Subject: 1/24 rear-drive drift chassis

Hello,

We supply model shops and club teams with wheels and body shells for 1/24 radio-controlled drift cars. We now want a rear-drive chassis kit to sell beside them, about 300 a year, to drivers who tune and repair their own cars.

It must fit what they already own. Our shells weigh up to 60 g and suit wheelbases from 98 to 110 mm. Each hangs on four magnets: two 18.6 mm apart, 11 mm behind the front axle and 27.8 mm above the chassis underside, and two 43 mm apart, 12.6 mm behind the rear axle and 32.2 mm up. Our wheels have a 3 mm bore with two flats 2.3 mm apart, a hub 2.1 mm thick and an M2 nut; tyres are 25 to 27 mm across. The battery is a two-cell 7.4 V hard pack, 46 x 18 x 13 mm, changed between runs.

To stay under the shell, keep within 88 mm over the wheel nuts, 165 mm long at the longest wheelbase and 42 mm high above the underside. With our 16 g of wheels the car should weigh 155 g ready to run, so 139 g without wheels and shell.

Both front wheels need at least 50 degrees of lock each way. We want 4 m/s on carpet and 3 mm of travel at each wheel. Front camber, caster and toe, and the ride height, must be adjustable without new parts. Cars clip the track boards, so a 5 N knock on any one wheel must do no harm. They run indoors, in carpet dust.

We can pay 450 euros a kit, electronics not included. We understand that you have a general precision shop for metal and plastics, with printing and sheet work, and outside suppliers for castings, forgings, mouldings, springs, fasteners, heat treatment and coatings.

Regards

# The design

**Loads and layout**

1. **Loads.** With a 60 g shell, 16 g of wheels and an estimated 158 g chassis, the car weighs 2.3 N. The hard case is the 5 N knock. At the foot of a 27 mm tyre, with the front ball joints 7.5 mm above and below the axle, the lower one takes 5 × (13.5 + 7.5) / 15 = 7 N. An upward knock at full bump puts 5 × 23 / 4.9 = 23 N into a front pushrod, by the levers about the lower arm's pin.

2. **The pack lies across the car.** Lengthwise, a 46 mm pack would have to fit between servo and gearbox. That gap is about 41 mm at a 106 mm wheelbase and 33 mm at 98 mm. Across the car the pack needs 18 mm of length. It slides in from the side over a low lip, between the heads of two stop screws; one comes out to change it.

3. **The motor sits above the pack.** Between pack and rear drive cup 15 mm remain, and the motor is 16 mm across. It therefore hangs on a plate above the speed controller. That plate is the highest point, at 37.6 mm.

4. **Two decks set the wheelbase.** One deck with rows of holes would give only steps. Instead, the rear deck's slotted tongues lie on the front deck, and clamp anywhere from 98 to 110 mm. Rails with 0.05 mm of play guide the front deck's edges. At 110 mm they still guide 10.9 mm of straight edge, which holds the decks square within 0.3°.

**Fifty degrees of lock**

5. **A bellcrank between servo and tie rods.** Tie rods straight from a horn ball 13.4 mm ahead of the servo's shaft would reach dead centre at about 45° of wheel angle. I put a bellcrank near the front axle. The servo's ±45° turns it ±31°, and the wheels 63° and 59°. Ears on the servo cowl stop the horn.

6. **Steering torque.** At centre the wheels turn 13.4/11.6 × 13.4/7.2 = 2.15 times as fast as the servo. Half the car's weight at a friction of 1, taken 10 mm from the kingpins, asks 1.15 × 0.01 × 2.15 = 0.025 N m. The servo is rated at 0.05 N m and peaks at 0.15. A 5 N knock at 10 mm asks 0.11 N m.

**Wheels that follow the floor**

7. **Front.** Double wishbones swing on 1.5 mm pins. Each arm clamps a 1.96 mm steel rod that slides to set camber and track; 1 mm at the upper arm is nearly 4°. Two 1 mm spacers on the upper pin give 3, 7 or 11° of caster. Turnbuckles with one left-handed end set toe by 3° either way. A pushrod and a rocker work a lengthwise damper.

8. **Rear.** An H-shaped lower arm and a camber link carry each upright. The arm is symmetrical, so that one piece serves both sides. Coil-over dampers stand behind the axle.

9. **Springs and stroke.** The front spring has 3 coils of 0.4 mm wire, 4 mm in mean diameter: 79,000 × 0.4⁴ / (8 × 4³ × 3) = 1.3 N/mm. Every damper moves 1.6 mm, which gives 3.8 mm at the front wheels and 3.6 mm at the rear. The front spring is thus about 0.23 N/mm at the wheel, and the car settles about 1 mm under its shell. The dampers use grease, without seals.

**Getting power past the spur gear**

10. **Ratio and speed.** 50/16 × 34/17 = 6.25. At 3,500 rpm per volt and 7.4 V the axle turns at 4,140 rpm unloaded, or 5.4 m/s on 25 mm tyres.

11. **Torque.** The motor's rated 3.7 A gives 0.00273 × 3.7 × 6.25 × 0.9 = 0.057 N m at the axle. Even with the car's whole weight on the rear tyres, at a friction of 1, they slip at 2.3 × 0.0135 = 0.031 N m. From rest the motor can break them loose.

12. **An idler.** Meshed directly, the 17- and 34-tooth gears would put their shafts 10.2 mm apart. The spur's tip radius is 10.4 mm, so it would cut into the dogbone. A 20-tooth idler moves the shafts 12.9 mm apart; the spur then clears the dogbone by 1.9 mm at rest and about 0.6 mm at full bump.

13. **Teeth and axles.** At the 8 A peak the gearbox teeth carry 0.068 / 0.0034 = 20 N, and bend at about 20 / (3 × 0.4 × 0.3) = 56 MPa. The rear axle is solid, with gear and drive cups in one piece of 7075, greased. If one wheel takes the whole 0.12 N m, the 1.9 mm clip groove in its stub axle sees 89 MPa in shear.

14. **Bearings.** Every wheel axle and gearbox shaft has two shielded bearings against carpet dust. A 5 N side knock loads each rear hub bearing with 5 × 13.5 / 2.9 = 23 N, to be checked against the supplier's rating.

**Where 450 euros allows tooling**

15. **Mould only what repeats.** If a small mould costs 4,000 euros, a part used once per car carries 13 euros of it in the first year. A ball cup, used 20 times, carries 0.67. So only the cups get a mould, and only the 21 ball studs a heading die. Nearly everything else is cut from stock.

**Making**

- Milled from 7075: front deck, pin mounts, arms, knuckles, uprights, rockers, damper guides, steering pieces, gearbox halves, motor plate and body bar. Inside corners take the cutter's radius.
- Milled from 6061: main deck, bulkhead, side frames, nose wing, servo cowl, tower, dummy calipers and spring collars.
- Routed from phenolic laminate: bumper and upper deck.
- Turned from 42CrMo4: arm rods, axles, steering post, body posts and dogbones; the idler and input shaft are then hobbed. Journals are cut in one set-up.
- Turned from stainless 303: tie rods, pull rods, piston rods, and shoulder and pivot screws.
- Turned from aluminium: damper bodies, wheel nuts, spring nuts and seats, spur hub and the hobbed rear axle. The damper bushes are brass, the spur acetal, the pinion free-cutting steel.
- Headed and thread-rolled: ball studs. Moulded in PA6: cups; two are tapped left-handed. Laser-cut from stainless 304: discs. Coiled: springs.
- Bought: motor, servo, speed controller, receiver, gyro, bearings, pins, screws, standoffs and threaded rods.

**Leads**

- Battery and motor leads have keyed plugs. The throttle lead crosses from deck to deck, with a bow of slack for the 110 mm wheelbase.

**Assembly**

1. Front deck: pin mounts, lower arms, steering post, servo, bellcrank and horn.
2. Side frames with rockers, dampers and posts; then pushrods, knuckles, tie rods and upper arms.
3. Cowl, bumper, bulkhead and wing.
4. Main deck at the shell's wheelbase; then the closed gearbox.
5. Gyro, receiver, upper deck, controller, motor, pinion and spur.
6. Rear arms, uprights with dogbones, tower, links, dampers, body bar and rear posts.
7. Battery last.

**Check against the brief**

- Width: met, 78 of 88 mm over the nuts. Length: met, 149 of 165 mm at 110 mm wheelbase. Height: met, 37.6 of 42 mm.
- Wheelbase, magnets, the wheels' bore and nut, and pack: met, at the given sizes. A wheel hub thinner than 2.05 mm wouldn't be clamped, so the buyer must give the hubs' tolerance, and the seats be shortened if need be. The dummy calipers reach 1 mm past the hub's inner face, 4.9 to 8.8 mm from the axle; whether the wheels are hollow there isn't shown, and is to be asked too.
- Mass: missed. The estimate is 158 g against 139 g, to be confirmed by weighing. Metal for nearly every piece costs that. To shed 19 g, about 38 g of aluminium must become laminate or plastic of half the density. The main deck, bulkhead, side frames and servo cowl hold only about 17 g, so the front deck, gearbox halves and other large pieces must follow; their stiffness has to be worked out.
- Lock: met by the linkage, 59° at the lesser wheel. The tyres' clearance there depends on the wheels' width and is to be tested.
- Speed: to be tested on carpet; 5.4 m/s unloaded.
- Travel: met for one wheel on a ridge, 3.6 mm at the rear. Missed when the whole car sinks: the deck clears a flat floor by only 2 to 3 mm before the springs settle, and touches first. Longer front pushrods and rear dampers must let the axles sit 3 − 1.9 = 1.1 mm lower at rest, for 25 mm tyres; the shell then rides higher, and lock, camber and the rear arms' room above the main deck's edges have to be worked out again.
- Adjustments: met, by sliding rods, moved spacers, turnbuckles and spring nuts or collars, which can raise the car by at most the 1 mm or so that it settles.
- Knock: to be tested. Even if the whole 7 N bent it, the arm rod would see 310 MPa at its thread, where its steel yields at about 750. A pushrod's 23 N bends its ball studs harder: 23 × 2.4 = 55 N mm, or 370 MPa at their 1.15 mm relief if the collar gives no support. The studs' strength class must be set by that. An upward knock also pulls the lower front balls towards the mouths of their cups, whose hold must be measured against the 5 N.
- Dust: to be tested. The bearing shields are the only seals.
- Price: not costed; stock, machine time and suppliers' prices must be added up against the 450 euros. Stock without tooling, the shared cups and studs, the common rear arm and bought rods serve it.
- Electrical safety: there is no fuse or stop button. Failsafe, low-voltage cut-off and the battery plug stop the car. None of them breaks a short between pack and controller; as usual on such cars, only the keyed plug and the leads' silicone insulation guard against one.

The model below is still without these changes. Travel holds up its release, as do the price and the open tests and questions; so does the mass, unless the buyer takes the heavier car.

design.py (build123d, millimetres) builds the pieces and their assembly, and ends with product, the parts list, where each made piece names the folder of its shop programs. Its other words: bodies: what moves as one, the first standing still; joins: how the copies of a body hold; joints: a tree, each at 0 in the pose drawn; stops: copies that meet at the end of a range; loops: pins that close a linkage; couples: gears, screws, belts and cables; springs: their two ends; cables: drawn only; order: each copy with the way it comes from, and how far; show: about six seconds of the product at work; carries: the load of its use; yearly: how many are made in a year; spec: the ratings, loads, sizes and flows of such a product; drives: what moves each axis; tools: tool points with their payload. Part 1 of 4:

FILE: design.py
"""1/24 rear-drive drift chassis. x is the driver's left, y runs from the front axle to the rear, z is up."""

from collections import defaultdict, namedtuple
from functools import cache
from math import acos, atan2, cos, degrees, dist, hypot, pi, radians, sin, sqrt, tan

from build123d import *


# ---------------------------------------------------------------- threads, screws and pins
M16, M2, M4 = 1.6, 2, 4
PITCH = {M16: 0.35, M2: 0.4, M4: 0.5}
CLEARANCE = {M16: 1.7, M2: 2.1}
COUNTERSINK = {M16: 3, M2: 3.8}  # ISO 7046 heads
RELIEF = 0.85  # length of the groove or plain run-out between a cut thread and its shoulder
LEAD_IN = 0.2
PIN, PIN_HOLE, PIN_SEAT, END_FLOAT = 1.5, 1.55, 2.1, 0.1  # hinge pins: the arms' holes, the depth of their seats, an arm's play each way
SHOULDER_BORE, SHOULDER, SHOULDER_THREAD, SHOULDER_HEAD = 2.5, 2.47, 2.8, (3.8, 1)
SHOULDER_LENGTH, PIVOT_LENGTH = 2.6, 5.2  # of the rear dampers' screws, and of the rockers' and trunnions'
PILLAR = 3.5  # across flats
SMALL_BEARING = (3, 6, 2, 7.2)  # F673ZZ: bore, outside, width, flange
SPOOL_BEARING = (6, 10, 2.5, 11.2)  # F676ZZ
FLANGE, SEAT_GRIP = 0.6, 0.01  # width of the bearings' flanges; their seats are reamed that much under

# ---------------------------------------------------------------- ball joints and links
BALL, BALL_TOP, BALL_KEY = 2.6, 0.85, 1.3
STUD_RISE, STUD_NECK, STUD_COLLAR, STUD_THREAD, STUD_RELIEF = 2.4, 1.5, (2.8, 0.5), 2.05, 1.15  # rise: from the seat to the ball's centre
SOCKET, SOCKET_MOUTH, SOCKET_TOP = 2.63, 2.4, 2.1
EYE, EYE_HEIGHT, SHANK = 4.3, 2.1, 2.9
CUP, CUP_TAP, CUP_GRIP = 6.5, 4, 3.45  # from the ball's centre to the shank's end; its thread, and how far a rod goes into it
ROD_THREAD = CUP_GRIP + RELIEF
PUSH_ROD, CAMBER_ROD, CAMBER_SPACER = 7, 9, 2  # threaded rods; the spacer between its cups sets the rear camber
ROD_BORE, ROD, ARM_ROD_LENGTH, ARM_ROD_IN, ARM_ROD_OUT = 2, 1.96, 5.7, 6.5, 1.2  # in: the arm's bore; out: from the arm to the cup
TURNBUCKLE, TOE_TRAVEL = 2.4, 0.2  # travel: into each cup, which gives 3 degrees of toe either way

# ---------------------------------------------------------------- decks
WHEELBASE, WHEELBASE_RANGE = 106, (98, 110)
DECK = 1.5
FRONT_DECK_HALF = 10.8
FRONT_DECK = [(5.5, -12, 1), (7.5, -9, 1), (7.5, 16.5, 2), (FRONT_DECK_HALF, 21.5, 2), (FRONT_DECK_HALF, 62.4, 1.5)]
FRONT_DECK_WINDOWS = [(0, 2.5, 4, 5), (0, 20, 6, 5), (0, 38, 7, 15)]  # x, y, width, length
TONGUE_TOP, TONGUE_INNER, TONGUE_OUTER, TONGUE_START = 3.5, 6.2, 11.2, 53.6
RAIL_OUTER, RAIL_START, RAIL_PLAY = 12.4, 46, 0.05
SLOT_SCREW = (8.7, 60)
BATTERY, BATTERY_Y, BATTERY_STEP = (46, 18, 13), 70, (16.3, 9.5, 3.7)  # step: from x, length, depth
TRAY_SIDE, TRAY_FRONT, TRAY_REAR, TRAY_LIP, TRAY_BEVEL = 26.3, 66.8, 90.6, 2, 0.35
BATTERY_SCREW = (24.7, BATTERY_Y + BATTERY[1] / 2)  # their heads shut the pack in from both sides
MAIN_DECK = [(RAIL_OUTER, RAIL_START, 0.6), (RAIL_OUTER, 64, 2), (16, TRAY_FRONT, 3), (TRAY_SIDE, TRAY_FRONT, 1.5), (TRAY_SIDE, TRAY_REAR, 1.5),
    (15, TRAY_REAR, 2), (10.5, 96, 2), (10.5, 116, 2)]
REAR_PILLAR = (6.9, 90)
UPPER_DECK_Z, CARBON = 15.5, 1.5
UPPER_DECK = [(TONGUE_INNER, TONGUE_START, 1), (TONGUE_OUTER, TONGUE_START, 1.5), (TONGUE_OUTER, 70, 2), (8, 75, 3), (8, 85, 3), (9.9, 87.5, 1.5),
    (9.9, 93, 1.5)]

# ---------------------------------------------------------------- nose
LOWER_PIVOT, LOWER_GAP = (5.5, 3.3), (0, 12)  # the front hinge pins: x, z, and y between their two holders
UPPER_PIVOT, UPPER_GAP = (5.6, 18), (-3.5, 5.1)
BUMPER_Z = 3.5
BUMPER_TOP = BUMPER_Z + CARBON
BUMPER = [(11.2, -23.5, 2), (21.5, -19.8, 1), (21.5, -15.2, 1), (15.4, -10.4, 2), (9, -9, 2), (7.5, -3.7, 1)]
BUMPER_SLOTS = [(-21, 16.2), (-17.6, 12.8)]  # y, length
BUMPER_HOLE = (18.9, -17.8)
NOSE_SCREW, MOUNT_SCREW_Y = (4.2, -7.4), -1.9
WING_FRONT = [(7.4, 8.8, 2), (11.7, 12.2), (11.9, 11.3), (10.3, 9.3, 0.8), (14.9, 6.1), (14.6, BUMPER_TOP), (9.4, 7.7, 2), (7, 7.8)]
WING_PLAN = [(7.4, -20, 3), (11.2, -18.4), (15, -19.6), (15, -10.5, 1), (9.5, -10.2), (7.4, -12.2, 1)]
WING_TONGUE = (3.9, -10.8)  # half width, end: it reaches into the bulkhead's scoop
WING_EDGES = [((7.4, -20, 8.8), (11.9, -18.1, 12.35)), ((11.2, -18.4, 8.7), (15.3, -19.7, 5.8))]  # the bevelled front edges of a tip and a fin
WING_BEVEL, WING_VENT = 0.35, (11.7, -14.3)
VENT_SPOT = (1.5, 6.9)  # the spot face under each fin, on which the vent's drill starts: diameter, z
WING_LEG, WING_SCREW = (7.2, 10.8, -16.2, -12.4), (9.1, -14.3)
BULKHEAD_SIDE = [(-12, BUMPER_TOP), (-12, 14.1), (-9.3, 19.1), (1, 24.1), (4, 25.3), (5, 25.3), (5, 23), (8.6, 23, 1), (8.6, 19.9, 1.2), (UPPER_GAP[0], 20.3, 1.1),
    (UPPER_GAP[0], 16.4), (-8, 16.4, 1.6), (-8, 8.6, 1.6), (-4.6, 8.6), (-4.6, BUMPER_TOP)]
BULKHEAD_FRONT = [(7.2, BUMPER_TOP), (7.2, 19.1), (8.9, 24.1), (8.2, 25.3)]
BULKHEAD_BEVEL, BULKHEAD_SCALLOP, BULKHEAD_SCOOP = 0.8, (3.9, 22.3, 3.8), (12, 7.6, 13.9, 1.4)  # scallop: x, z, diameter; scoop: width, z from, to, depth
BULKHEAD_NOTCH, BULKHEAD_TAB = (3.6, -7), 6.55
BULKHEAD_SLOT, BULKHEAD_WINDOW = (9.6, 3, 16.7), (8.2, 2, 12)  # width, height, z
HORN_SCREW = (6.9, 21.4)  # y, z of the screws through the bulkhead's tabs

# ---------------------------------------------------------------- front suspension
FRONT_CAMBER, CASTER, KNUCKLE_AT = 3, 7, (28.4, 0, 10.55)  # the caster gives 1.5 mm of trail
KNUCKLE_HALF, KNUCKLE_WIDTH, KNUCKLE_BOSS, KNUCKLE_FACE, KNUCKLE_BEVEL = 5.15, 3, 8, 3.1, 0.3
KNUCKLE_BACK, KNUCKLE_TAIL, TAIL_SCREW = 4.2, (-2.4, -0.8, 7.4), (0, 5.7)  # tail: bottom, top, end
HEEL = (0, 2.9, 4, -8)  # the lock stop, which meets the lower cup's shank at 65 degrees: x from, y from, to, bottom
STEERING_BALL, STEERING_ARM = (-1.6, 7.3), 2.1
CASTER_SPACER = (2.5, 1)  # one before and one behind each upper arm; both on one side give 3 or 11 degrees
ARM_THICK, ARM_CLAMP, ARM_SCREW_IN, ARM_SPOT = 2.9, (-3.1, 1.9), 2.9, (3.8, 0.4)  # clamp: y from, to; the spot face round its screw
PUSH_LUG = (4.7, 6.9, 18.4, 1)  # on the lower arm: x from, to, y, z
MOUNT_TOP, MOUNT_WIDTH, MOUNT_THICK = 5.4, 15, 3.2
FRAME_X, FRAME_FOOT = (6.35, 8.75), 5.4
FRONT_POST, POST_BLOCK = (9.3, 11), (11.5, 9, 14.2, 21)  # block: outer x, y from, to, underside
FRAME_SIDE = [(20, DECK), (20, 6, 3), (12.4, 13.5, 2), (12.4, 16.4, 1.1), (UPPER_GAP[1], 16.4), (UPPER_GAP[1], 23), (POST_BLOCK[2], 23),
    (POST_BLOCK[2], 19.4, 1.1), (24.2, 19.4, 2), (27.4, 12, 3), (32.6, 8.6, 2), (32.6, DECK)]
FRAME_SCREWS = [(7.55, 22.2), (7.55, 30.4)]
POST_CAP, POST_CAP_HEIGHT, POST_STEM, POST_FLUTES = 5.2, 2.5, 5.8, 6
POST_BOSS, FRONT_POST_Z = (10.85, 9, 13, 16.4), 25.3  # the boss under a front post, in which a set screw jams it at its height
ROCKER_THICK, ROCKER_PIVOT, ROCKER_PULL, PUSH_SLOPE = 2.1, (29.8, 7.8), (30.2, 16.3), 38
PIVOT_BOSS, TRUNNION_X, PIVOT_PLAY = 4.2, 9.3, 0.15  # the rocker's hub and the trunnion's boss; where that boss ends; its end play
DAMPER_X, DAMPER_SLOPE = 13.3, 6
GUIDE_BLOCK, GUIDE_TUBE, FRONT_STROKE = 3.6, 3.7, 1.6  # the stroke gives 9.4 degrees of the arms, 3.8 mm at the wheel
BUMP_COLLAR, UNDERCUT = (3, 0.6), (1.7, 0.6)  # on the pull rod, diameter and length: its bump stop, and the grinding relief before it
COLLAR_FLATS = 2.5  # a spanner holds the rod by them while its cup is screwed on
SPRING_FITTED, SPRING_COILS = 7.7, 3
# Outside, wire and free length. Both give about 0.25 N/mm at the wheel: under a body of 60 g the car settles 1 mm with its play, of 2 to 3 mm clearance
FRONT_COIL, REAR_COIL = (4.4, 0.4, 8.3), (5.2, 0.45, 8.6)
SPRING_SEAT, SPRING_NUT, LOCK_NUT, NUT_TRAVEL = 0.6, 2.6, (3.2, 1), 0.7  # the nut's travel either way moves the wheel 1.6 mm
FRONT_FLANGE, FRONT_SPIGOT = FRONT_COIL[0] + 0.2, FRONT_COIL[0] - 2 * FRONT_COIL[1] - 0.2  # the seats carry the whole wire

# ---------------------------------------------------------------- steering
SERVO, SERVO_Y, SERVO_BOSS, SERVO_EARS = (11.3, 20, 21), 34, 2.7, (15.5, 16.7, 2.15)  # ears: underside, top, hole from the case
SPLINE, HORN_SPLINE, SPLINE_TEETH, HORN_WEB = 4, 4.04, 20, 0.8
HORN_Z, HORN_TOP, HORN_TIP_TOP, HORN_HUB, HORN_TIP, HORN_REACH = 22.9, 27, 24.4, 7.2, 3.6, 13.4
SERVO_RANGE = 45  # it turns the wheels 63 and 59 degrees; the tie rod's dead centre lies at 88
POST_Y, POST, POST_BORE, POST_FOOT = 9, 3.47, 3.5, 6
CRANK_PLATE_Z, CRANK_Z, CRANK_TOP, CRANK_BARREL = 9.5, 11.5, 21.7, 5.3
FORK_Z, FORK_REACH, FORK_GAP, FORK_WIDTH = 19.95, 19.2, 2.64, 6.1
CRANK_BALL, ACKERMANN_BALL, CRANK_SCREW_Y = (7.5, -11.2), (6, -9.4), -4.4  # from the post; the second holes give 50 and 43 degrees
COWL_FRONT = [(8.6, DECK), (8.6, 20, 1), (6.2, 24.2)]
COWL_Y, COWL_LEG, COWL_SCREW, COWL_BEVEL = (30.6, 45.2), (38.5, 44.5), (7.25, 41.5), (0.6, 1.4)

# ---------------------------------------------------------------- hubs
AXLE, AXLE_FLATS, AXLE_HEAD, AXLE_THREAD = 3, 2.3, (4, 0.5), 3.2  # the 3 mm seat with two flats takes 1/24 and 1/28 drift wheels
SHIM, DISC, CLIP_GROOVE, CLIP = (4, 0.3), 0.5, 1.9, (4.5, 0.5)
FRONT_DISC, REAR_DISC = 15, 14
FRONT_SEAT, WHEEL_SPACER = 4, 1  # from the hub's outer face to the wheel nut
REAR_SEAT = FRONT_SEAT + WHEEL_SPACER  # a spacer before the rear clip makes all four seats 2.05 long, so the nuts clamp any thicker wheel hub
NUT, NUT_LENGTH, NUT_COLLAR, NUT_FLUTES = 4.6, 3.5, 1.3, 6
FRONT_CALIPER, REAR_CALIPER = (4.9, 8.8, 62, 1.85, 1.75), (4.9, 8.3, 52, 1.3, 2.7)  # radii, half angle, width inside and outside the disc's middle
CALIPER_GAP, CALIPER_TAB, CALIPER_PAD = 1, 1.4, (34, 0.35)  # the raised pad of the front ones: half angle, height

# ---------------------------------------------------------------- rear suspension
REAR_CAMBER, UPRIGHT_AT = 2, (26.3, WHEELBASE, 10.6)
UPRIGHT_WIDTH, UPRIGHT_FRONT, UPRIGHT_FOOT, UPRIGHT_PIN, UPRIGHT_SOLE = 3.7, -5.8, 3.5, (0.5, -8.1), 2.25
UPRIGHT_EAR = [(3.4, 3), (3.1, 7, 1), (-1.2, 9.9, 2), (-4.2, 10.2, 1.2), (-4.2, 5.2, 1.2), (-2.2, 4.1, 1), (0, 4.1), (0, 3)]
EAR_THICK, EAR_HOLES = 2, [(-2.8, 8.7), (-2.8, 6.6), (-0.85, 7.7), (-0.85, 5.55)]
CALIPER_SCREW_X = 1.8
REAR_PIVOT, REAR_ARM_HALF, REAR_ARM_THICK = (8.3, 3.4), 6, 3.2
REAR_LUG = (8.4, 8.5)  # damper ball on the arm: from the pivot, behind the axle
REAR_MOUNT_WIDTH, REAR_MOUNT_SCREW = 21, 4.2
TOWER_Y, TOWER_THICK, TOWER_WING = WHEELBASE + 6.8, 3.8, 2.8
TOWER_TOP, TOWER_SCREW, TOWER_LINK, TOWER_DAMPER = 25, (3.4, 19.6), (8.2, 19.2), (11.6, 22.5)
TOWER = [(9.6, 17.4, 1.2), (9.8, 20.4, 1.1), (13.4, 21, 1.2), (13.4, TOWER_TOP, 1.2)]
BAR_THICK, BAR_SCREW, REAR_POST, REAR_POST_Z, LOCK_SLEEVE = 2, (5.4, TOWER_Y + 1.9), (21.5, WHEELBASE + 12.6), 29.7, 2
BODY_BAR = [(8.5, TOWER_Y + 0.1, 2), (23.8, WHEELBASE + 10.6, 1.5), (23.8, WHEELBASE + 14.8, 1.5), (17, WHEELBASE + 14.8, 3), (8, WHEELBASE + 11.8, 3)]
DAMPER_BORE, PISTON, PISTON_LENGTH, DAMPER_DEPTH, BUSH_LENGTH = 2.6, 2.54, 1.2, 5.4, 1.6
BOND = 0.04  # play for retaining compound
DAMPER_EYE, DAMPER_EYE_THICK, DAMPER_NECK = 4.5, 2.4, 2.8  # neck: from the eye's centre to the cylinder
REAR_STROKE = 1.6  # the stroke gives 11.1 degrees of the arms, 3.6 mm at the wheel
COLLAR, COLLAR_HEIGHT, COLLAR_FLUTES = 5.8, 1.6, 6

# ---------------------------------------------------------------- drive
MODULE, PRESSURE_ANGLE, BACKLASH = 0.4, 20, 0.04
PINION_TEETH, SPUR_TEETH, INPUT_TEETH, IDLER_TEETH, SPOOL_TEETH = 16, 50, 17, 20, 34
RATIO = SPUR_TEETH / PINION_TEETH * SPOOL_TEETH / INPUT_TEETH
SPOOL_AT, INPUT_AT, MOTOR_ANGLE = (WHEELBASE, 11.3), (WHEELBASE - 8.5, 21), 143  # y, z; the motor's bearing from the input shaft
GEAR_WIDTH, GEAR_SHOULDER, CASE_ROOM, CASE_HALF, CASE_BOSS = 3, 2.35, 3, 5.5, 10
CASE_SIDE = [(100.3, DECK), (100.3, 5.6, 1.1), (95.2, 8, 2), (93.6, 14, 2), (92.3, 21.5, 4.5), (98.8, 29.6, 2), (TOWER_Y, 29.6, 2), (TOWER_Y, 17.1, 0.6),
    (114.8, 14, 4), (114.8, 8.2, 4), (111.7, 5.6, 1.1), (111.7, DECK)]
CASE_SCREWS, CASE_DOWELS = [(96, 14), (100.7, 27.3), (110.4, 27.2)], [(110.9, 24), (97, 10)]
DOWEL, DOWEL_DEPTH, DOWEL_SLOT = 2, 3, (2.02, 0.2)  # the right half takes the upper dowel in a slot: its width and its travel
CASE_FEET = [(4.1, WHEELBASE - 4), (4.1, WHEELBASE + 4)]
DRIVE_CUP, DRIVE_BORE, DRIVE_MOUTH, DRIVE_SLOT = 5.8, 3.1, 3.7, 1.05  # gears and drive cups run in molybdenum grease
SLOT_STEP = 0.3  # a cup's slot ends that far above the floor of its bore
SPOOL_END, SPOOL_BORE_DEPTH, AXLE_CUP_END, AXLE_BORE_DEPTH = 10.8, 3.9, -5, 3.5
BONE_BALL, BONE_NECK, BONE_PIN, BONE_INNER, BONE_OUTER = 3, 1.6, (1, 6), 8.5, -3
MOTOR, MOTOR_LENGTH, MOTOR_SHAFT, MOTOR_SHAFT_END, MOTOR_PCD, MOTOR_PILOT = 16, 26, 2, 8.6, 12, 5  # 1626 brushless can
VOLTS, MOTOR_KV, MOTOR_AMPS, GEAR_YIELD = 7.4, 3500, (3.7, 8), 0.9  # rpm a volt; rated and peak current
MOTOR_PLATE, MOTOR_PLATE_RADIUS = 2, 8.7
PINION_X, SPUR_X, SPUR_WIDTH, SPUR_HUB, SPUR_SCREW = (13.2, 18.8), 13.6, 2.5, (9.8, 2.8), 3.3
MOTOR_VENTS = 295  # the bearing of the first window on the can, from its screws
MOTOR_SWEEPS = [[(-13.2, 0.9), (-12, 1.1), (-9.6, -0.5), (-8.4, 1), (-7.3, 0.9), (-7.2, -4.2), (-8.5, -5.6), (-10.2, -4.9), (-12.3, -1.8)],
    [(-16.5, -0.6), (-15.5, -0.3), (-11.9, -5.4), (-14.4, -5.7), (-16.5, -4.3)]]  # its swept windows: along the can, and across it
STATOR = (-17.2, -5.8, 0.5)  # from the face: from, to; the thickness of its back iron

# ---------------------------------------------------------------- electronics
CONTROLLER, CONTROLLER_Y = (16, 11, 3.4), 81.2
POWER_LEAD, SIGNAL_LEAD, LEAD_Z = 1.4, 0.8, 1.7  # diameters; the height at which the leads leave the controller
SUPPLY_X = (4.8, 6.4)  # where they leave it
MOTOR_PLUG, PHASE_PIN, PHASE_Y = (6.4, 2.4, 2.8), (1, 1.6), (2.4, 4.4, 6.4)  # width, height, length; its pins, and their places
PHASE_X, SHROUD = (-12.2, -13.7, -15.2), (0.4, 1.6)  # where the leads enter the motor; wall and length of the plug's socket
GYRO, RECEIVER, STACK_Y = (11.6, 9, 5), (11.6, 9, 5), 52.6
CASE_WALL, BOARD = 0.4, 0.6  # of the three boxes
PLUG, PLUG_GRIP = (3.4, 2, 3.2), 0.03  # three-pole 1 mm plug: width, height, length
BATTERY_PLUG, BATTERY_PLUG_AT, BALANCE_Y = (4.4, 6.4, 5), (19.3, 75.9), 71.4
POWER_PIN, SKIRT = (1.5, 3, 1.3), (0.5, 3.6, 1.3)  # pin: diameter, length, from the middle; skirt: wall, depth, cut corners

# ---------------------------------------------------------------- modelling aids
X, Y, Z = Vector(1, 0, 0), Vector(0, 1, 0), Vector(0, 0, 1)
ADD, CUT, KEEP = Mode.ADD, Mode.SUBTRACT, Mode.INTERSECT
FROM_BASE = (Align.CENTER, Align.CENTER, Align.MIN)
SIDES = (1, -1)
Hole = namedtuple("Hole", "kind d at way depth through sink left", defaults=[False])


def drilled(d, at, way, depth, through=True, sink=0):
    return Hole("drill", d, Vector(at), way, depth, through, sink)


def passing(screw, at, way, depth, sunk=False):
    return drilled(CLEARANCE[screw], at, way, depth, sink=COUNTERSINK[screw] * sunk)


def tapped(d, at, way, depth, through=False):
    return Hole("tap", d, Vector(at), way, depth, through, 0)


def reamed(d, at, way, depth, through=True):
    return Hole("ream", d, Vector(at), way, depth, through, d + 2 * LEAD_IN)


def bearing_seat(sizes, at, way, depth):
    return reamed(sizes[1], at, way, depth)._replace(d=round(sizes[1] - SEAT_GRIP, 2))


def mirrored(holes):
    return [h._replace(at=Vector(-h.at.X, h.at.Y, h.at.Z), way=Vector(-h.way.X, h.way.Y, h.way.Z)) for h in holes]


def paired(*holes):
    return [*holes, *mirrored(holes)]


def drilled_depth(hole):
    """Depth of the drill's full diameter: a blind hole is drilled past its tap or reamer."""
    return hole.depth + (0 if hole.through else {"drill": 0, "tap": 0.6, "ream": 0.5}[hole.kind])


def drill_size(hole):
    return round((hole.d - (PITCH[hole.d] if hole.kind == "tap" else 0.2 * (hole.kind == "ream"))) * 20) / 20


def cut_holes(holes):
    for h in holes:
        r, pilot = h.d / 2, drill_size(h) / 2
        mouth = [(0, 0), (h.sink / 2, 0), (r, h.sink / 2 - r)] if h.sink else [(0, 0), (r, 0)]
        end = [] if h.through else [(pilot, h.depth), (pilot, drilled_depth(h))] * (h.kind != "drill")
        tip = drilled_depth(h) + (0 if h.through else pilot / tan(radians(59)))
        turned([*mouth, (r, h.depth), *end, (0, tip)], CUT, Plane(h.at, z_dir=h.way))


def across(axis, at):
    """The sketch plane across an axis: its coordinates are y, z across X; x, z across Y; x, y across Z."""
    return {"X": Plane.YZ.offset(at), "Y": Plane.XZ.offset(-at), "Z": Plane.XY.offset(at)}[axis]


def outline(corners):
    """A closed outline; a third number at a corner rounds it."""
    with BuildSketch() as sketch:
        Polygon(*[c[:2] for c in corners], align=None)
        for c in corners:
            if len(c) > 2:
                fillet(sketch.vertices().sort_by_distance((c[0], c[1], 0))[0], c[2])
    return sketch.sketch


def both_sides(half):
    return [*half, *[(-c[0], *c[1:]) for c in reversed(half)]]


def oblong(u0, u1, v0, v1, radius=0):
    return outline([(u, v, radius) if radius else (u, v) for u, v in ((u0, v0), (u1, v0), (u1, v1), (u0, v1))])


def disc(d, at=(0, 0)):
    with BuildSketch() as sketch:
        with Locations(tuple(at)):
            Circle(d / 2)
    return sketch.sketch


def slot(a, b, width):
    with BuildSketch() as sketch:
        with Locations(((a[0] + b[0]) / 2, (a[1] + b[1]) / 2)):
            SlotCenterToCenter(dist(a, b), width, rotation=degrees(atan2(b[1] - a[1], b[0] - a[0])))
    return sketch.sketch


def belt(*circles):
    """The outline that a band takes round circles (centre, diameter), given anticlockwise."""
    runs = []
    for (a, da), (b, db) in zip(circles, (*circles[1:], circles[0])):
        angle = atan2(b[1] - a[1], b[0] - a[0]) - acos((da - db) / 2 / dist(a, b))
        runs.append((polar(da / 2, degrees(angle), a), polar(db / 2, degrees(angle), b), degrees(angle)))
    with BuildSketch() as sketch:
        with BuildLine():
            for (centre, d), before, run in zip(circles, (runs[-1], *runs), runs):
                ThreePointArc(before[1], polar(d / 2, before[2] + (run[2] - before[2]) % 360 / 2, centre), run[0])
                Line(run[0], run[1])
        make_face()
    return sketch.sketch


def hexagon(across_flats):
    with BuildSketch() as sketch:
        RegularPolygon(across_flats / 2, 6, major_radius=False)
    return sketch.sketch


def polar(radius, angle, centre=(0, 0)):
    return centre[0] + radius * cos(radians(angle)), centre[1] + radius * sin(radians(angle))


def prism(sketch, axis, start, end, mode=ADD):
    extrude(across(axis, start) * sketch, amount=end - start, dir={"X": X, "Y": Y, "Z": Z}[axis], mode=mode)


def block(x0, x1, y0, y1, z0, z1, mode=ADD):
    prism(oblong(x0, x1, y0, y1), "Z", z0, z1, mode)


def turned(profile, mode=ADD, place=Plane.XY):
    """Revolves corners (radius, z) about z; a corner (radius, z, "arc") is the middle of an arc between its neighbours."""
    with BuildSketch(Plane.XZ) as sketch:
        with BuildLine():
            for before, here, after in zip((profile[-1], *profile), profile, (*profile[1:], profile[0])):
                if len(here) > 2:
                    ThreePointArc(before, here[:2], after)
                elif len(after) == 2:
                    Line(here, after)
        make_face()
    revolve(place.location * sketch.sketch, Axis(place.origin, place.z_dir), mode=mode)


def ring(inside, outside, z0, z1, edge=0):
    r, big = inside / 2, outside / 2
    turned([(r, z0), (big - edge, z0), (big, z0 + edge), (big, z1 - edge), (big - edge, z1), (r, z1)] if edge else [(r, z0), (big, z0), (big, z1), (r, z1)])


def thread_end(d, shoulder, tip):
    """The profile of a threaded end, from its shoulder through the relief to the axis at its tip."""
    way, root = (1 if tip > shoulder else -1), d / 2 - 0.65 * PITCH[d]
    flank = d / 2 - root
    return [(root, shoulder), (root, shoulder + way * RELIEF), (d / 2, shoulder + way * RELIEF), (d / 2, tip - way * flank), (root, tip), (0, tip)]


def rod_end(shoulder, way):
    """The profile of an end for a cup. Its thread runs out in the full diameter, since a groove would weaken it."""
    return [(M16 / 2, shoulder), *thread_end(M16, shoulder, shoulder + way * ROD_THREAD)[3:]]


def rod_thread(shoulder, way):
    return M16, shoulder + way * RELIEF, shoulder + way * ROD_THREAD


def key_socket(size, top, depth):
    """A hexagon socket, broached into a drilled hole."""
    prism(hexagon(size), "Z", top - depth, top, CUT)
    cut_holes([drilled(size, (0, 0, top), -Z, depth, False)])


def flutes(count, circle, cutter, z0, z1):
    for k in range(count):
        prism(disc(cutter, polar(circle / 2, 360 * k / count)), "Z", z0, z1, CUT)


def gear(teeth):
    """An involute outline with a tooth on +x."""
    pitch = MODULE * teeth / 2
    base, tip, root = pitch * cos(radians(PRESSURE_ANGLE)), pitch + MODULE, pitch - 1.25 * MODULE

    def half(radius):
        roll = acos(base / max(radius, base))
        return degrees((pi * MODULE / 2 - BACKLASH) / 2 / pitch + tan(radians(PRESSURE_ANGLE)) - radians(PRESSURE_ANGLE) - tan(roll) + roll)

    with BuildSketch() as sketch:
        with BuildLine():
            for k in range(teeth):
                at = 360 * k / teeth
                for way in SIDES:
                    ThreePointArc(*[polar(r, at + way * half(r)) for r in (root, pitch, tip)])
                ThreePointArc(polar(tip, at - half(tip)), polar(tip, at), polar(tip, at + half(tip)))
                Line(polar(root, at + half(root)), polar(root, at + 360 / teeth - half(root)))
        make_face()
    return sketch.sketch


def edges_at(part, axis, value):
    """The edges that lie wholly in the plane where the axis has that value."""
    return ShapeList(e for e in part.edges() if all(abs(getattr(e.position_at(t), axis) - value) < 1e-4 for t in (0, 0.4, 1)))


def rim(part, axis, value):
    """The outer edges of the flat faces in that plane."""
    faces = [f for f in part.faces().filter_by(GeomType.PLANE) if abs(getattr(f.normal_at(), axis)) > 0.999 and abs(getattr(f.center(), axis) - value) < 1e-4]
    return ShapeList(e for f in faces for e in f.outer_wire().edges())


def frame(origin, z=Z, x=None):
    z = Vector(z).normalized()
    x = Vector(x) if x is not None else (X if abs(z.X) < 0.9 else Y)
    return Plane(Vector(origin), x_dir=(x - z * x.dot(z)).normalized(), z_dir=z).location


def point(place, *local):
    return (place * Pos(*local)).position


def heading(place, local):
    return point(place, *local) - place.position


# ---------------------------------------------------------------- sizes that follow from the others
KNUCKLE = Pos(KNUCKLE_AT) * Rot(0, -FRONT_CAMBER, 0) * Rot(-CASTER, 0, 0)
LOWER_BALL, UPPER_BALL = (point(KNUCKLE, 0, 0, way * (KNUCKLE_HALF + STUD_RISE)) for way in (-1, 1))
LOWER_ARM, UPPER_ARM = (Pos(x, ball.Y, z) * Rot(0, -degrees(atan2(ball.Z - z, ball.X - x)), 0) for (x, z),
    ball in ((LOWER_PIVOT, LOWER_BALL), (UPPER_PIVOT, UPPER_BALL)))
LOWER_END, UPPER_END = ((ball - arm.position).length - CUP - ARM_ROD_OUT for arm, ball in ((LOWER_ARM, LOWER_BALL), (UPPER_ARM, UPPER_BALL)))
LOWER_ROOT, UPPER_ROOT = ((start + room - ball.Y, end - room - ball.Y) for (start, end), room, ball in (
    (LOWER_GAP, END_FLOAT, LOWER_BALL), (UPPER_GAP, END_FLOAT + CASTER_SPACER[1], UPPER_BALL)))  # along each arm's pin, from its rod
TIE_INNER = Vector(CRANK_BALL[0], POST_Y + CRANK_BALL[1], CRANK_Z + STUD_RISE)
TIE_OUTER = point(KNUCKLE, *STEERING_BALL, KNUCKLE_TAIL[1] + STEERING_ARM + STUD_RISE)
PUSH_LOW = point(LOWER_ARM, PUSH_LUG[1] + STUD_RISE, *PUSH_LUG[2:])  # the pushrod is two cups, butted on a threaded rod
ROCKER_PUSH = polar(sqrt((2 * CUP) ** 2 - (DAMPER_X - PUSH_LOW.X) ** 2), PUSH_SLOPE, (PUSH_LOW.Y, PUSH_LOW.Z))
PUSH_HIGH = Vector(DAMPER_X, *ROCKER_PUSH)
ROCKER_X = DAMPER_X - STUD_RISE - ROCKER_THICK
DAMPER_WAY = Vector(0, -cos(radians(DAMPER_SLOPE)), sin(radians(DAMPER_SLOPE)))
TRUNNION = Vector(DAMPER_X, *ROCKER_PULL) + DAMPER_WAY * (CUP + GUIDE_BLOCK / 2)
PULL_ROD_LENGTH = GUIDE_BLOCK + SPRING_SEAT + SPRING_FITTED + SPRING_NUT + LOCK_NUT[1] + NUT_TRAVEL
UPRIGHT = Pos(UPRIGHT_AT) * Rot(0, -REAR_CAMBER, 0)
HUB_PIN = point(UPRIGHT, UPRIGHT_PIN[0], 0, UPRIGHT_PIN[1])
REAR_ARM = Pos(REAR_PIVOT[0], WHEELBASE, REAR_PIVOT[1]) * Rot(0, -degrees(atan2(HUB_PIN.Z - REAR_PIVOT[1], HUB_PIN.X - REAR_PIVOT[0])), 0)
REAR_ARM_LENGTH = (HUB_PIN - REAR_ARM.position).length
LINK_OUTER, LINK_INNER = point(UPRIGHT, EAR_HOLES[0][0], EAR_THICK + STUD_RISE, EAR_HOLES[0][1]), Vector(TOWER_LINK[0], TOWER_Y - STUD_RISE, TOWER_LINK[1])
DAMPER_HIGH, DAMPER_LOW = Vector(TOWER_DAMPER[0], TOWER_Y + TOWER_WING + SHOULDER_LENGTH / 2, TOWER_DAMPER[1]), point(REAR_ARM, REAR_LUG[0],
    REAR_LUG[1] + STUD_RISE, 0)
DAMPER_SPAN = (DAMPER_HIGH - DAMPER_LOW).length - DAMPER_NECK - CUP  # between eye and cup
BUSH_FLANGE = 0.4
DAMPER_BODY = DAMPER_SPAN - SPRING_SEAT - REAR_STROKE - BUSH_FLANGE
BONE_A, BONE_B = Vector(BONE_INNER, *SPOOL_AT), point(UPRIGHT, BONE_OUTER, 0, 0)
MOTOR_AT = polar(MODULE * (PINION_TEETH + SPUR_TEETH) / 2, MOTOR_ANGLE, INPUT_AT)
_near, _far, _span = MODULE * (SPOOL_TEETH + IDLER_TEETH) / 2, MODULE * (INPUT_TEETH + IDLER_TEETH) / 2, dist(SPOOL_AT, INPUT_AT)
IDLER_AT = polar(_near, degrees(atan2(INPUT_AT[1] - SPOOL_AT[1], INPUT_AT[0] - SPOOL_AT[0]) - acos((_near**2 + _span**2 - _far**2) / (2 * _near * _span))),
    SPOOL_AT)
MOTOR_SCREWS = [polar(MOTOR_PCD / 2, MOTOR_ANGLE + way * 90, MOTOR_AT) for way in SIDES]
SERVO_START = SERVO_Y - SERVO[0] / 2
SERVO_HOLES = [SERVO_START - SERVO_EARS[2], SERVO_START + SERVO[1] + SERVO_EARS[2]]
SERVO_TOP = DECK + SERVO[2]
FRONT_MOUNT_Y = LOWER_GAP[1] + MOUNT_THICK / 2

HOLES, MALE = defaultdict(list), defaultdict(list)  # by piece: its holes, and its outside threads (size, z from, z to)
LEFT_HANDED = []  # those of the outside threads that are


# ================================================================ decks and nose
SLOT_ENDS = [SLOT_SCREW[1] + WHEELBASE - w for w in reversed(WHEELBASE_RANGE)]
FRONT_DECK_SCREWS = {
    M2: [*[(s * NOSE_SCREW[0], NOSE_SCREW[1]) for s in SIDES], (0, POST_Y), *[(0, y) for y in SERVO_HOLES],
        *[(s * SLOT_SCREW[0], SLOT_SCREW[1]) for s in SIDES]],
    M16: [(0, MOUNT_SCREW_Y), *[(s * x, y) for x, y in (*FRAME_SCREWS, COWL_SCREW, (2.6, FRONT_MOUNT_Y)) for s in SIDES]],
}
HOLES["Front deck"] = [passing(d, (*at, 0), Z, DECK, sunk=True) for d, spots in FRONT_DECK_SCREWS.items() for at in spots]


@cache
def make_front_deck():
    with BuildPart() as deck:
        prism(outline(both_sides(FRONT_DECK)), "Z", 0, DECK)
        for x, y, width, length in FRONT_DECK_WINDOWS:
            prism(oblong(x - width / 2, x + width / 2, y - length / 2, y + length / 2, 1.6), "Z", 0, DECK, CUT)
        cut_holes(HOLES["Front deck"])
    return deck.part


REAR_MOUNT_Y = [WHEELBASE + way * (REAR_ARM_HALF + END_FLOAT + MOUNT_THICK / 2) for way in (-1, 1)]
HOLES["Main deck"] = paired(passing(M2, (*REAR_PILLAR, 0), Z, TONGUE_TOP, sunk=True), tapped(M16, (*BATTERY_SCREW, TRAY_LIP), -Z, TRAY_LIP, through=True),
    *[passing(M16, (*at, 0), Z, DECK, sunk=True) for at in (*CASE_FEET, *[(REAR_MOUNT_SCREW, y) for y in REAR_MOUNT_Y])])


@cache
def make_main_deck():
    """Battery tray and rear deck. Its two slotted tongues lie on the front deck and set the wheelbase; two rails guide that deck's edges."""
    front, rear, side, rail = BATTERY_Y - 0.1, BATTERY_Y + BATTERY[1] + 0.1, BATTERY[0] / 2 + 0.2, FRONT_DECK_HALF + RAIL_PLAY / 2
    boss, middle = BATTERY_SCREW[0] - 1.7, BATTERY_SCREW[1]
    with BuildPart() as deck:
        prism(outline(both_sides(MAIN_DECK)), "Z", 0, TONGUE_TOP)
        for s in SIDES:
            prism(oblong(s * RAIL_OUTER, s * 30, 40, 120), "Z", TRAY_LIP, TONGUE_TOP, CUT)
            prism(outline([(s * (TRAY_SIDE - TRAY_BEVEL), TRAY_LIP), (s * TRAY_SIDE, TRAY_LIP), (s * TRAY_SIDE, TRAY_LIP - TRAY_BEVEL)]), "Y", 60, 100, CUT)
        block(-30, 30, front, rear, TRAY_LIP, TONGUE_TOP, CUT)  # the battery slides in from the side, over a lip
        prism(oblong(-side, side, front, rear, 1.1), "Z", DECK, TONGUE_TOP, CUT)
        block(-30, 30, REAR_PILLAR[1] + 2.4, 120, DECK, TONGUE_TOP, CUT)
        prism(oblong(-rail, rail, 40, front + 0.7, 1.6), "Z", 0, DECK, CUT)  # room for the front deck
        prism(oblong(-rail, rail, 40, TONGUE_START, 1.6), "Z", 0, TONGUE_TOP, CUT)
        prism(oblong(-TONGUE_INNER, TONGUE_INNER, 50, front + 3, 1.6), "Z", 0, TONGUE_TOP, CUT)
        for s in SIDES:
            prism(slot(*[(s * SLOT_SCREW[0], y) for y in SLOT_ENDS], CLEARANCE[M2]), "Z", 0, TONGUE_TOP, CUT)
            prism(outline([(s * x, y, 1.6) for x, y in ((12.8, front + 1.6), (24.2, front + 1.6), (24.2, middle - 3.2), (boss, middle - 1.4), (boss, middle + 1.4),
                (24.2, middle + 3.2), (24.2, rear - 1.6), (12.8, rear - 1.6))]), "Z", 0, TONGUE_TOP, CUT)
        prism(oblong(-9.8, 9.8, front + 5.4, rear - 1.6, 1.6), "Z", 0, DECK, CUT)
        cut_holes(HOLES["Main deck"])
    return deck.part


SUNK = 0.15  # the rear screws lie that far under the deck's top, clear of the speed controller
HOLES["Upper deck"] = paired(drilled(CLEARANCE[M2], (*REAR_PILLAR, CARBON), -Z, CARBON, sink=COUNTERSINK[M2] + 2 * SUNK))


@cache
def make_upper_deck():
    with BuildPart() as deck:
        prism(outline(both_sides([(TONGUE_INNER, BATTERY_Y + 1, 2), *UPPER_DECK])), "Z", 0, CARBON)
        for s in SIDES:
            prism(slot(*[(s * SLOT_SCREW[0], y) for y in SLOT_ENDS], CLEARANCE[M2]), "Z", 0, CARBON, CUT)
        prism(slot((0, 73.6), (0, 78), 1.7), "Z", 0, CARBON, CUT)
        cut_holes(HOLES["Upper deck"])
    return deck.part


HOLES["Bumper"] = paired(drilled(2.1, (*BUMPER_HOLE, 0), Z, CARBON), passing(M2, (*NOSE_SCREW, 0), Z, CARBON),
    passing(M16, (*WING_SCREW, 0), Z, CARBON, sunk=True))


@cache
def make_bumper():
    with BuildPart() as bumper:
        prism(outline(both_sides(BUMPER)), "Z", 0, CARBON)
        for y, length in BUMPER_SLOTS:
            prism(slot((-length / 2 + 0.85, y), (length / 2 - 0.85, y), 1.7), "Z", 0, CARBON, CUT)
        cut_holes(HOLES["Bumper"])
    return bumper.part


HOLES["Nose wing"] = paired(tapped(M16, (*WING_SCREW, BUMPER_TOP), Z, 3), drilled(1, (*WING_VENT, VENT_SPOT[1]), Z, 1.9))


@cache
def make_nose_wing():
    """An X in front view: two tips swept up and back, two fins down to the bumper."""
    with BuildPart() as wing:
        prism(outline(both_sides(WING_FRONT)), "Y", -21, -9)
        prism(outline(both_sides(WING_PLAN)), "Z", BUMPER_TOP, 13, KEEP)
        x, y, z = WING_EDGES[0][0]
        edges = [(Vector(-x - 0.6, y, z), Vector(x + 0.6, y, z)), *[[Vector(s * x, y, z) for x, y, z in ends[::s]] for ends in WING_EDGES for s in SIDES]]
        for start, end in edges:
            section = Plane(start, x_dir=Z.cross(end - start), z_dir=end - start) * outline([(WING_BEVEL + 0.3, 0.3), (-0.7, 0.3), (-0.7, -WING_BEVEL - 0.7)])
            extrude(section, amount=(end - start).length, dir=(end - start).normalized(), mode=CUT)
        prism(oblong(-WING_TONGUE[0], WING_TONGUE[0], -15, WING_TONGUE[1], 1), "Z", WING_FRONT[-1][1], WING_FRONT[0][1])
        for s in SIDES:
            prism(outline([(s * WING_LEG[0], BUMPER_TOP), (s * WING_LEG[1], BUMPER_TOP), (s * WING_LEG[1], 8.2), (s * WING_LEG[0], 8.2)]), "Y", *WING_LEG[2:])
            prism(disc(VENT_SPOT[0], (s * WING_VENT[0], WING_VENT[1])), "Z", BUMPER_TOP, VENT_SPOT[1], CUT)
        cut_holes(HOLES["Nose wing"])
    return wing.part


HOLES["Bulkhead"] = paired(
    tapped(M2, (*NOSE_SCREW, BUMPER_TOP), Z, 3.6, through=True),
    drilled(PIN, (UPPER_PIVOT[0], UPPER_GAP[0], UPPER_PIVOT[1]), -Y, 2.7, through=False),
    passing(M16, (8.9, *HORN_SCREW), -X, 2.4),
)


@cache
def make_bulkhead():
    """The silver Y between bumper and side frames. It holds the front ends of the upper hinge pins."""
    notch, notch_start = BULKHEAD_NOTCH
    with BuildPart() as bulkhead:
        prism(outline(BULKHEAD_SIDE), "X", -9, 9)
        prism(outline(both_sides(BULKHEAD_FRONT)), "Y", -13, 9, KEEP)
        bevelled = [e for e in bulkhead.edges() if abs(e.center().X) > 7
            and any(dist((e.center().Y, e.center().Z), ((a[0] + b[0]) / 2, (a[1] + b[1]) / 2)) < 0.1 for a, b in zip(BULKHEAD_SIDE[:3], BULKHEAD_SIDE[1:]))]
        chamfer(bevelled, BULKHEAD_BEVEL)
        prism(oblong(-notch, notch, notch_start, 10, 1.1), "Z", 12, 26, CUT)
        prism(oblong(-BULKHEAD_TAB, BULKHEAD_TAB, 5, 12, 1.1), "Z", 12, 26, CUT)
        prism(outline(both_sides([(notch - 0.2, 22.9), (notch + 2.6, 25.5)])), "Y", -5, 5, CUT)
        for s in SIDES:
            prism(disc(BULKHEAD_SCALLOP[2], (s * BULKHEAD_SCALLOP[0], BULKHEAD_SCALLOP[1])), "Y", -13, -0.6, CUT)
            prism(oblong(5, 10, 19, 24), "X", *sorted((s * 8, s * 10)), CUT)  # seats of the tab screws
        width, height, z = BULKHEAD_SLOT
        prism(slot((-(width - height) / 2, z), ((width - height) / 2, z), height), "Y", -13, -9.6, CUT)
        prism(slot((1 - notch, z + 0.1), (notch - 1, z + 0.1), height - 1.3), "Y", -13, notch_start + 1.1, CUT)
        width, low, high, depth = BULKHEAD_SCOOP
        prism(outline(both_sides([(width / 2 - 1.4, low, 1.1), (width / 2, low + 4, 2), (width / 2, high, 1.1)])), "Y", -13, BULKHEAD_SIDE[0][0] + depth, CUT)
        width, height, z = BULKHEAD_WINDOW
        prism(oblong(-width / 2, width / 2, z - height / 2, z + height / 2, 0.8), "Y", -13, -7, CUT)
        cut_holes(HOLES["Bulkhead"])
    return bulkhead.part


# ================================================================ ball joints and links
MALE["Ball stud"] = [(M16, -STUD_RISE - PITCH[M16], -STUD_RISE - STUD_THREAD)]


@cache
def make_ball_stud():
    """The origin is the ball's centre. The rolled thread points to -z; a relief of one pitch lets the collar seat."""
    r, neck, collar, shoulder, tip = BALL / 2, STUD_NECK / 2, STUD_COLLAR[0] / 2, STUD_COLLAR[1] - STUD_RISE, -STUD_RISE - STUD_THREAD
    root, run_out = STUD_RELIEF / 2, MALE["Ball stud"][0][1]
    with BuildPart() as stud:
        turned([(0, BALL_TOP), (sqrt(r**2 - BALL_TOP**2), BALL_TOP), (r, 0, "arc"), (neck, -sqrt(r**2 - neck**2)), (neck, shoulder), (collar, shoulder),
            (collar, -STUD_RISE), (root, -STUD_RISE), (root, run_out), (M16 / 2, run_out), (M16 / 2, tip), (0, tip)])
        prism(hexagon(BALL_KEY), "Z", 0, BALL_TOP, CUT)
    return stud.part


HOLES["Cup"] = [tapped(M16, (CUP, 0, 0), -X, CUP_TAP)]
HOLES["Left-hand cup"] = [HOLES["Cup"][0]._replace(left=True, sink=2.2)]


def socket_profile():
    r, h = SOCKET / 2, EYE_HEIGHT / 2
    top, mouth = sqrt(r**2 - (SOCKET_TOP / 2) ** 2), -sqrt(r**2 - (SOCKET_MOUTH / 2) ** 2)
    return [(0, h), (SOCKET_TOP / 2 + 0.1, h), (SOCKET_TOP / 2, top), (r, 0, "arc"), (SOCKET_MOUTH / 2, mouth), (SOCKET_MOUTH / 2 + 0.2, -h), (0, -h)]


def cup_body():
    h = EYE_HEIGHT / 2
    with BuildPart() as cup:
        turned([(0, -h), (EYE / 2 - 0.35, -h), (EYE / 2, 0, "arc"), (EYE / 2 - 0.35, h), (0, h)])
        turned([(0, 1.4), (h - 0.1, 1.4), (SHANK / 2, CUP / 2), (SHANK / 2, CUP), (0, CUP)], place=Plane.YZ)
        turned(socket_profile(), CUT)
    return cup.part


@cache
def make_cup():
    """It snaps over the ball, which comes from -z. The shank points to +x."""
    with BuildPart() as cup:
        add(cup_body())
        cut_holes(HOLES["Cup"])
    return cup.part


@cache
def make_left_hand_cup():
    """The same moulding, tapped left-handed for a turnbuckle. A countersink marks it."""
    with BuildPart() as cup:
        add(cup_body())
        cut_holes(HOLES["Left-hand cup"])
    return cup.part


MALE["Arm rod"] = [rod_thread(0, 1)]


@cache
def make_arm_rod():
    with BuildPart() as rod:
        turned([(0, -ARM_ROD_LENGTH), (ROD / 2 - LEAD_IN, -ARM_ROD_LENGTH), (ROD / 2, LEAD_IN - ARM_ROD_LENGTH), (ROD / 2, 0), *rod_end(0, 1)])
    return rod.part


TIE_BODY = (TIE_OUTER - TIE_INNER).length - 2 * (CUP + RELIEF + TOE_TRAVEL)  # the threads' run-outs leave a gap beside each cup
MALE["Tie rod"] = [rod_thread(s * TIE_BODY / 2, s) for s in SIDES]
LEFT_HANDED.append(MALE["Tie rod"][0])
HOLES["Tie rod"] = [drilled(1, (0, -TURNBUCKLE / 2, 0), Y, TURNBUCKLE)]


@cache
def make_tie_rod():
    """A turnbuckle: a quarter turn by its cross hole sets 1.4 degrees of toe, and the nylon cups grip its threads."""
    half, r = TIE_BODY / 2, TURNBUCKLE / 2
    with BuildPart() as rod:
        turned([*reversed(rod_end(-half, -1)), (r, -half), (r, half), *rod_end(half, 1)])
        turned([(r - 0.15, half - 1.9), (r, half - 1.9), (r, half - 1.3), (r - 0.15, half - 1.3)], CUT)  # marks the left-handed end
        cut_holes(HOLES["Tie rod"])
    return rod.part


for _name, _length in (("Shoulder screw", SHOULDER_LENGTH), ("Pivot screw", PIVOT_LENGTH)):
    MALE[_name] = [(M16, -_length - RELIEF, -_length - SHOULDER_THREAD)]


def shoulder_screw(length):
    head, height = SHOULDER_HEAD[0] / 2, SHOULDER_HEAD[1]
    with BuildPart() as screw:
        turned([(0, height), (head - 0.2, height), (head, height - 0.2), (head, 0), (SHOULDER / 2, 0), (SHOULDER / 2, -length),
            *thread_end(M16, -length, -length - SHOULDER_THREAD)])
        key_socket(BALL_KEY, height, 0.9)
    return screw.part


@cache
def make_shoulder_screw():
    return shoulder_screw(SHOULDER_LENGTH)


@cache
def make_pivot_screw():
    return shoulder_screw(PIVOT_LENGTH)


# ================================================================ front suspension
HOLES["Nose mount"] = [*paired(passing(M2, (*NOSE_SCREW, DECK), Z, BUMPER_Z - DECK),
    drilled(PIN, (LOWER_PIVOT[0], LOWER_GAP[0], LOWER_PIVOT[1]), -Y, PIN_SEAT, through=False)),
    tapped(M16, (0, MOUNT_SCREW_Y, DECK), Z, MOUNT_TOP - DECK, through=True)]


@cache
def make_nose_mount():
    """Holds the front ends of the lower hinge pins; the bumper lies on its step."""
    with BuildPart() as mount:
        prism(outline(both_sides([*FRONT_DECK[:2], (MOUNT_WIDTH / 2, LOWER_GAP[0], 0.5)])), "Z", DECK, MOUNT_TOP)
        block(-10, 10, -13, BUMPER[-1][1] + 0.1, BUMPER_Z, MOUNT_TOP, CUT)
        cut_holes(HOLES["Nose mount"])
    return mount.part


def pin_mount(name, width):
    with BuildPart() as mount:
        prism(oblong(-width / 2, width / 2, DECK, MOUNT_TOP, 0.8), "Y", -MOUNT_THICK / 2, MOUNT_THICK / 2)
        cut_holes(HOLES[name])
    return mount.part


for _name, (_x, _z), _screw in (("Front pin mount", LOWER_PIVOT, 2.6), ("Rear pin mount", REAR_PIVOT, REAR_MOUNT_SCREW)):
    HOLES[_name] = paired(drilled(PIN, (_x, -MOUNT_THICK / 2, _z), Y, PIN_SEAT, through=False),
        tapped(M16, (_screw, 0, DECK), Z, MOUNT_TOP - DECK, through=True))


@cache
def make_front_pin_mount():
    return pin_mount("Front pin mount", MOUNT_WIDTH)


@cache
def make_rear_pin_mount():
    return pin_mount("Rear pin mount", REAR_MOUNT_WIDTH)


def arm_holes(end, root):
    return [drilled(PIN_HOLE, (0, root[0], 0), Y, root[1] - root[0]), reamed(ROD_BORE, (end, 0, 0), -X, ARM_ROD_IN, through=False),
        tapped(M16, (end - ARM_SCREW_IN, ARM_CLAMP[0] + ARM_SPOT[1], 0), Y, -ARM_CLAMP[0] - ARM_SPOT[1] - 0.5, through=True)]


def clamp_details(end, top):
    """The slot over the rod's bore, through which its setting is seen, and the spot face round the clamp screw."""
    prism(slot((end - 6.2, 0), (end - 2.2, 0), 1.2), "Z", 0, top, CUT)
    prism(disc(ARM_SPOT[0], (end - ARM_SCREW_IN, 0)), "Y", ARM_CLAMP[0], ARM_CLAMP[0] + ARM_SPOT[1], CUT)


HOLES["Lower arm L"] = [*arm_holes(LOWER_END, LOWER_ROOT), tapped(M16, (PUSH_LUG[1], *PUSH_LUG[2:]), -X, PUSH_LUG[1] - PUSH_LUG[0], through=True)]

HOLES["Lower arm R"] = mirrored(HOLES["Lower arm L"])


@cache
def make_lower_arm_l():
    """The origin is on the hinge pin, and the rod lies along +x."""
    h, (inner, outer, lug_y, lug_z) = ARM_THICK / 2, PUSH_LUG
    with BuildPart() as arm:
        prism(outline([(0, LOWER_ROOT[0]), (3, LOWER_ROOT[0], 2), (8, ARM_CLAMP[0], 2), (LOWER_END, ARM_CLAMP[0], 0.6), (LOWER_END, ARM_CLAMP[1], 0.6),
            (10, ARM_CLAMP[1], 4), (outer, 8, 4), (outer, lug_y), (inner, lug_y), (inner, LOWER_ROOT[1], 1.1), (0, LOWER_ROOT[1])]), "Z", -h, h)
        prism(disc(ARM_THICK), "Y", *LOWER_ROOT)
        prism(outline([(lug_y - 4.2, -h), (lug_y + 1.6, -h), (lug_y + 1.6, lug_z + 1.6, 1.4), (lug_y - 1.2, lug_z + 1.6, 1.4), (lug_y - 2.9, h),
            (lug_y - 4.2, h)]), "X", inner, outer)
        prism(outline([(2, 2.6, 1.1), (7.6, 2, 1.1), (5, 7.4, 1.1), (5, 11, 1.1), (2, 11, 1.1)]), "Z", -h, h, CUT)
        clamp_details(LOWER_END, h)
        cut_holes(HOLES["Lower arm L"])
    return arm.part


@cache
def make_lower_arm_r():
    return mirror(make_lower_arm_l(), Plane.YZ)


HOLES["Upper arm L"] = arm_holes(UPPER_END, UPPER_ROOT)
HOLES["Upper arm R"] = mirrored(HOLES["Upper arm L"])


@cache
def make_upper_arm_l():
    """A thin web from the hinge to a raised clamp block."""
    h, step, top = ARM_THICK / 2, UPPER_END - 7.9, 1.9
    with BuildPart() as arm:
        prism(outline([(0, UPPER_ROOT[0]), (2.5, UPPER_ROOT[0], 2), (step - 1.5, ARM_CLAMP[0], 2), (UPPER_END, ARM_CLAMP[0]), (UPPER_END, ARM_CLAMP[1]),
            (step + 2, ARM_CLAMP[1], 3), (step - 1.5, UPPER_ROOT[1], 3), (0, UPPER_ROOT[1])]), "Z", -h, 0.1)
        prism(disc(ARM_THICK), "Y", *UPPER_ROOT)
        prism(outline([(step, ARM_CLAMP[0] + 1.2), (step + 1.4, ARM_CLAMP[0]), (UPPER_END, ARM_CLAMP[0]), (UPPER_END, ARM_CLAMP[1]), (step, ARM_CLAMP[1])]),
            "Z", 0, top)
        chamfer(edges_at(arm, "Z", top).filter_by(lambda e: e.center().Y < ARM_CLAMP[0] + 1), 0.35)
        prism(slot((2.7, -1.5), (2.7, 1.3), 1.7), "Z", -h, h, CUT)
        prism(slot((4.9, -0.8), (step - 1.1, -0.8), 1.1), "Z", -0.4, h, CUT)
        clamp_details(UPPER_END, top)
        cut_holes(HOLES["Upper arm L"])
    return arm.part


@cache
def make_upper_arm_r():
    return mirror(make_upper_arm_l(), Plane.YZ)


HOLES["Knuckle L"] = [
    bearing_seat(SMALL_BEARING, (KNUCKLE_FACE, 0, 0), -X, KNUCKLE_FACE + KNUCKLE_WIDTH / 2),
    *[tapped(M16, (0, 0, s * KNUCKLE_HALF), Z * -s, KNUCKLE_HALF - 2.8, through=True) for s in SIDES],
    passing(M16, (*TAIL_SCREW, KNUCKLE_TAIL[0]), Z, KNUCKLE_TAIL[1] - KNUCKLE_TAIL[0]),
]
HOLES["Knuckle R"] = mirrored(HOLES["Knuckle L"])


@cache
def make_knuckle_l():
    """The origin is where axle and kingpin cross. Steering arm and caliper are clamped on its tail."""
    w, (low, high, end), back, (heel_x, heel_front, heel_back, sole) = KNUCKLE_WIDTH / 2, KNUCKLE_TAIL, KNUCKLE_BACK, HEEL
    with BuildPart() as knuckle:
        prism(outline([(-2.4, -KNUCKLE_HALF), (1.6, -KNUCKLE_HALF), (back, low - 0.9), (back, low, 0.55), (end, low), (end, high), (back, high, 0.55),
            (back, 2, 2), (1.6, KNUCKLE_HALF), (-2.4, KNUCKLE_HALF), (-back, KNUCKLE_HALF - 0.9), (-back, 0.9 - KNUCKLE_HALF)]), "X", -w, w)
        chamfer(edges_at(knuckle, "Y", -back).filter_by(Axis.Z).sort_by(Axis.X)[0], KNUCKLE_BEVEL)
        prism(outline([(1.6, -KNUCKLE_HALF), (heel_front, -KNUCKLE_HALF, 0.55), (heel_front, sole, 0.3), (heel_back, sole, 0.6), (back, low - 0.9)]), "X", heel_x, w)
        prism(disc(KNUCKLE_BOSS), "X", 0, KNUCKLE_FACE)
        cut_holes(HOLES["Knuckle L"])
    return knuckle.part


@cache
def make_knuckle_r():
    return mirror(make_knuckle_l(), Plane.YZ)


HOLES["Steering arm"] = [tapped(M16, (*at, STEERING_ARM / 2), -Z, STEERING_ARM, through=True) for at in (STEERING_BALL, TAIL_SCREW)]


@cache
def make_steering_arm():
    """Its straight front edge bears on the knuckle's back, and keeps it from turning."""
    x, y = STEERING_BALL
    with BuildPart() as arm:
        prism(outline([(1.5, KNUCKLE_BACK + 0.05), (1.5, KNUCKLE_TAIL[2], 0.8), (x + 0.8, y + 1.5, 1.3), (x - 1.5, y + 1.5, 1.3), (x - 1.5, y - 1.2, 1),
            (-1.8, KNUCKLE_BACK + 0.05)]), "Z", -STEERING_ARM / 2, STEERING_ARM / 2)
        for s in SIDES:  # these chamfers clear the root of the knuckle's tail
            prism(outline([(KNUCKLE_BACK, s * (STEERING_ARM / 2 - 0.4)), (KNUCKLE_BACK + 0.4, s * STEERING_ARM / 2), (KNUCKLE_BACK, s * STEERING_ARM / 2)]),
                "X", -4, 2, CUT)
        cut_holes(HOLES["Steering arm"])
    return arm.part


def disc_start(face):
    return face + FLANGE + SHIM[1]


def sector(inner, outer, half, way, lean):
    """A piece of a ring, in y and z, whose ends are cut back towards the outside."""
    spots = [polar(r, lean + angle) for r, angle in ((inner, -half), (outer, 6 - half), (outer, 0), (outer, half - 6), (inner, half), (inner, 0))]
    a, b, c, d, e, f = [(way * y, z) for y, z in spots]
    with BuildSketch() as sketch:
        with BuildLine():
            Line(a, b)
            ThreePointArc(b, c, d)
            Line(d, e)
            ThreePointArc(e, f, a)
        make_face()
    return sketch.sketch
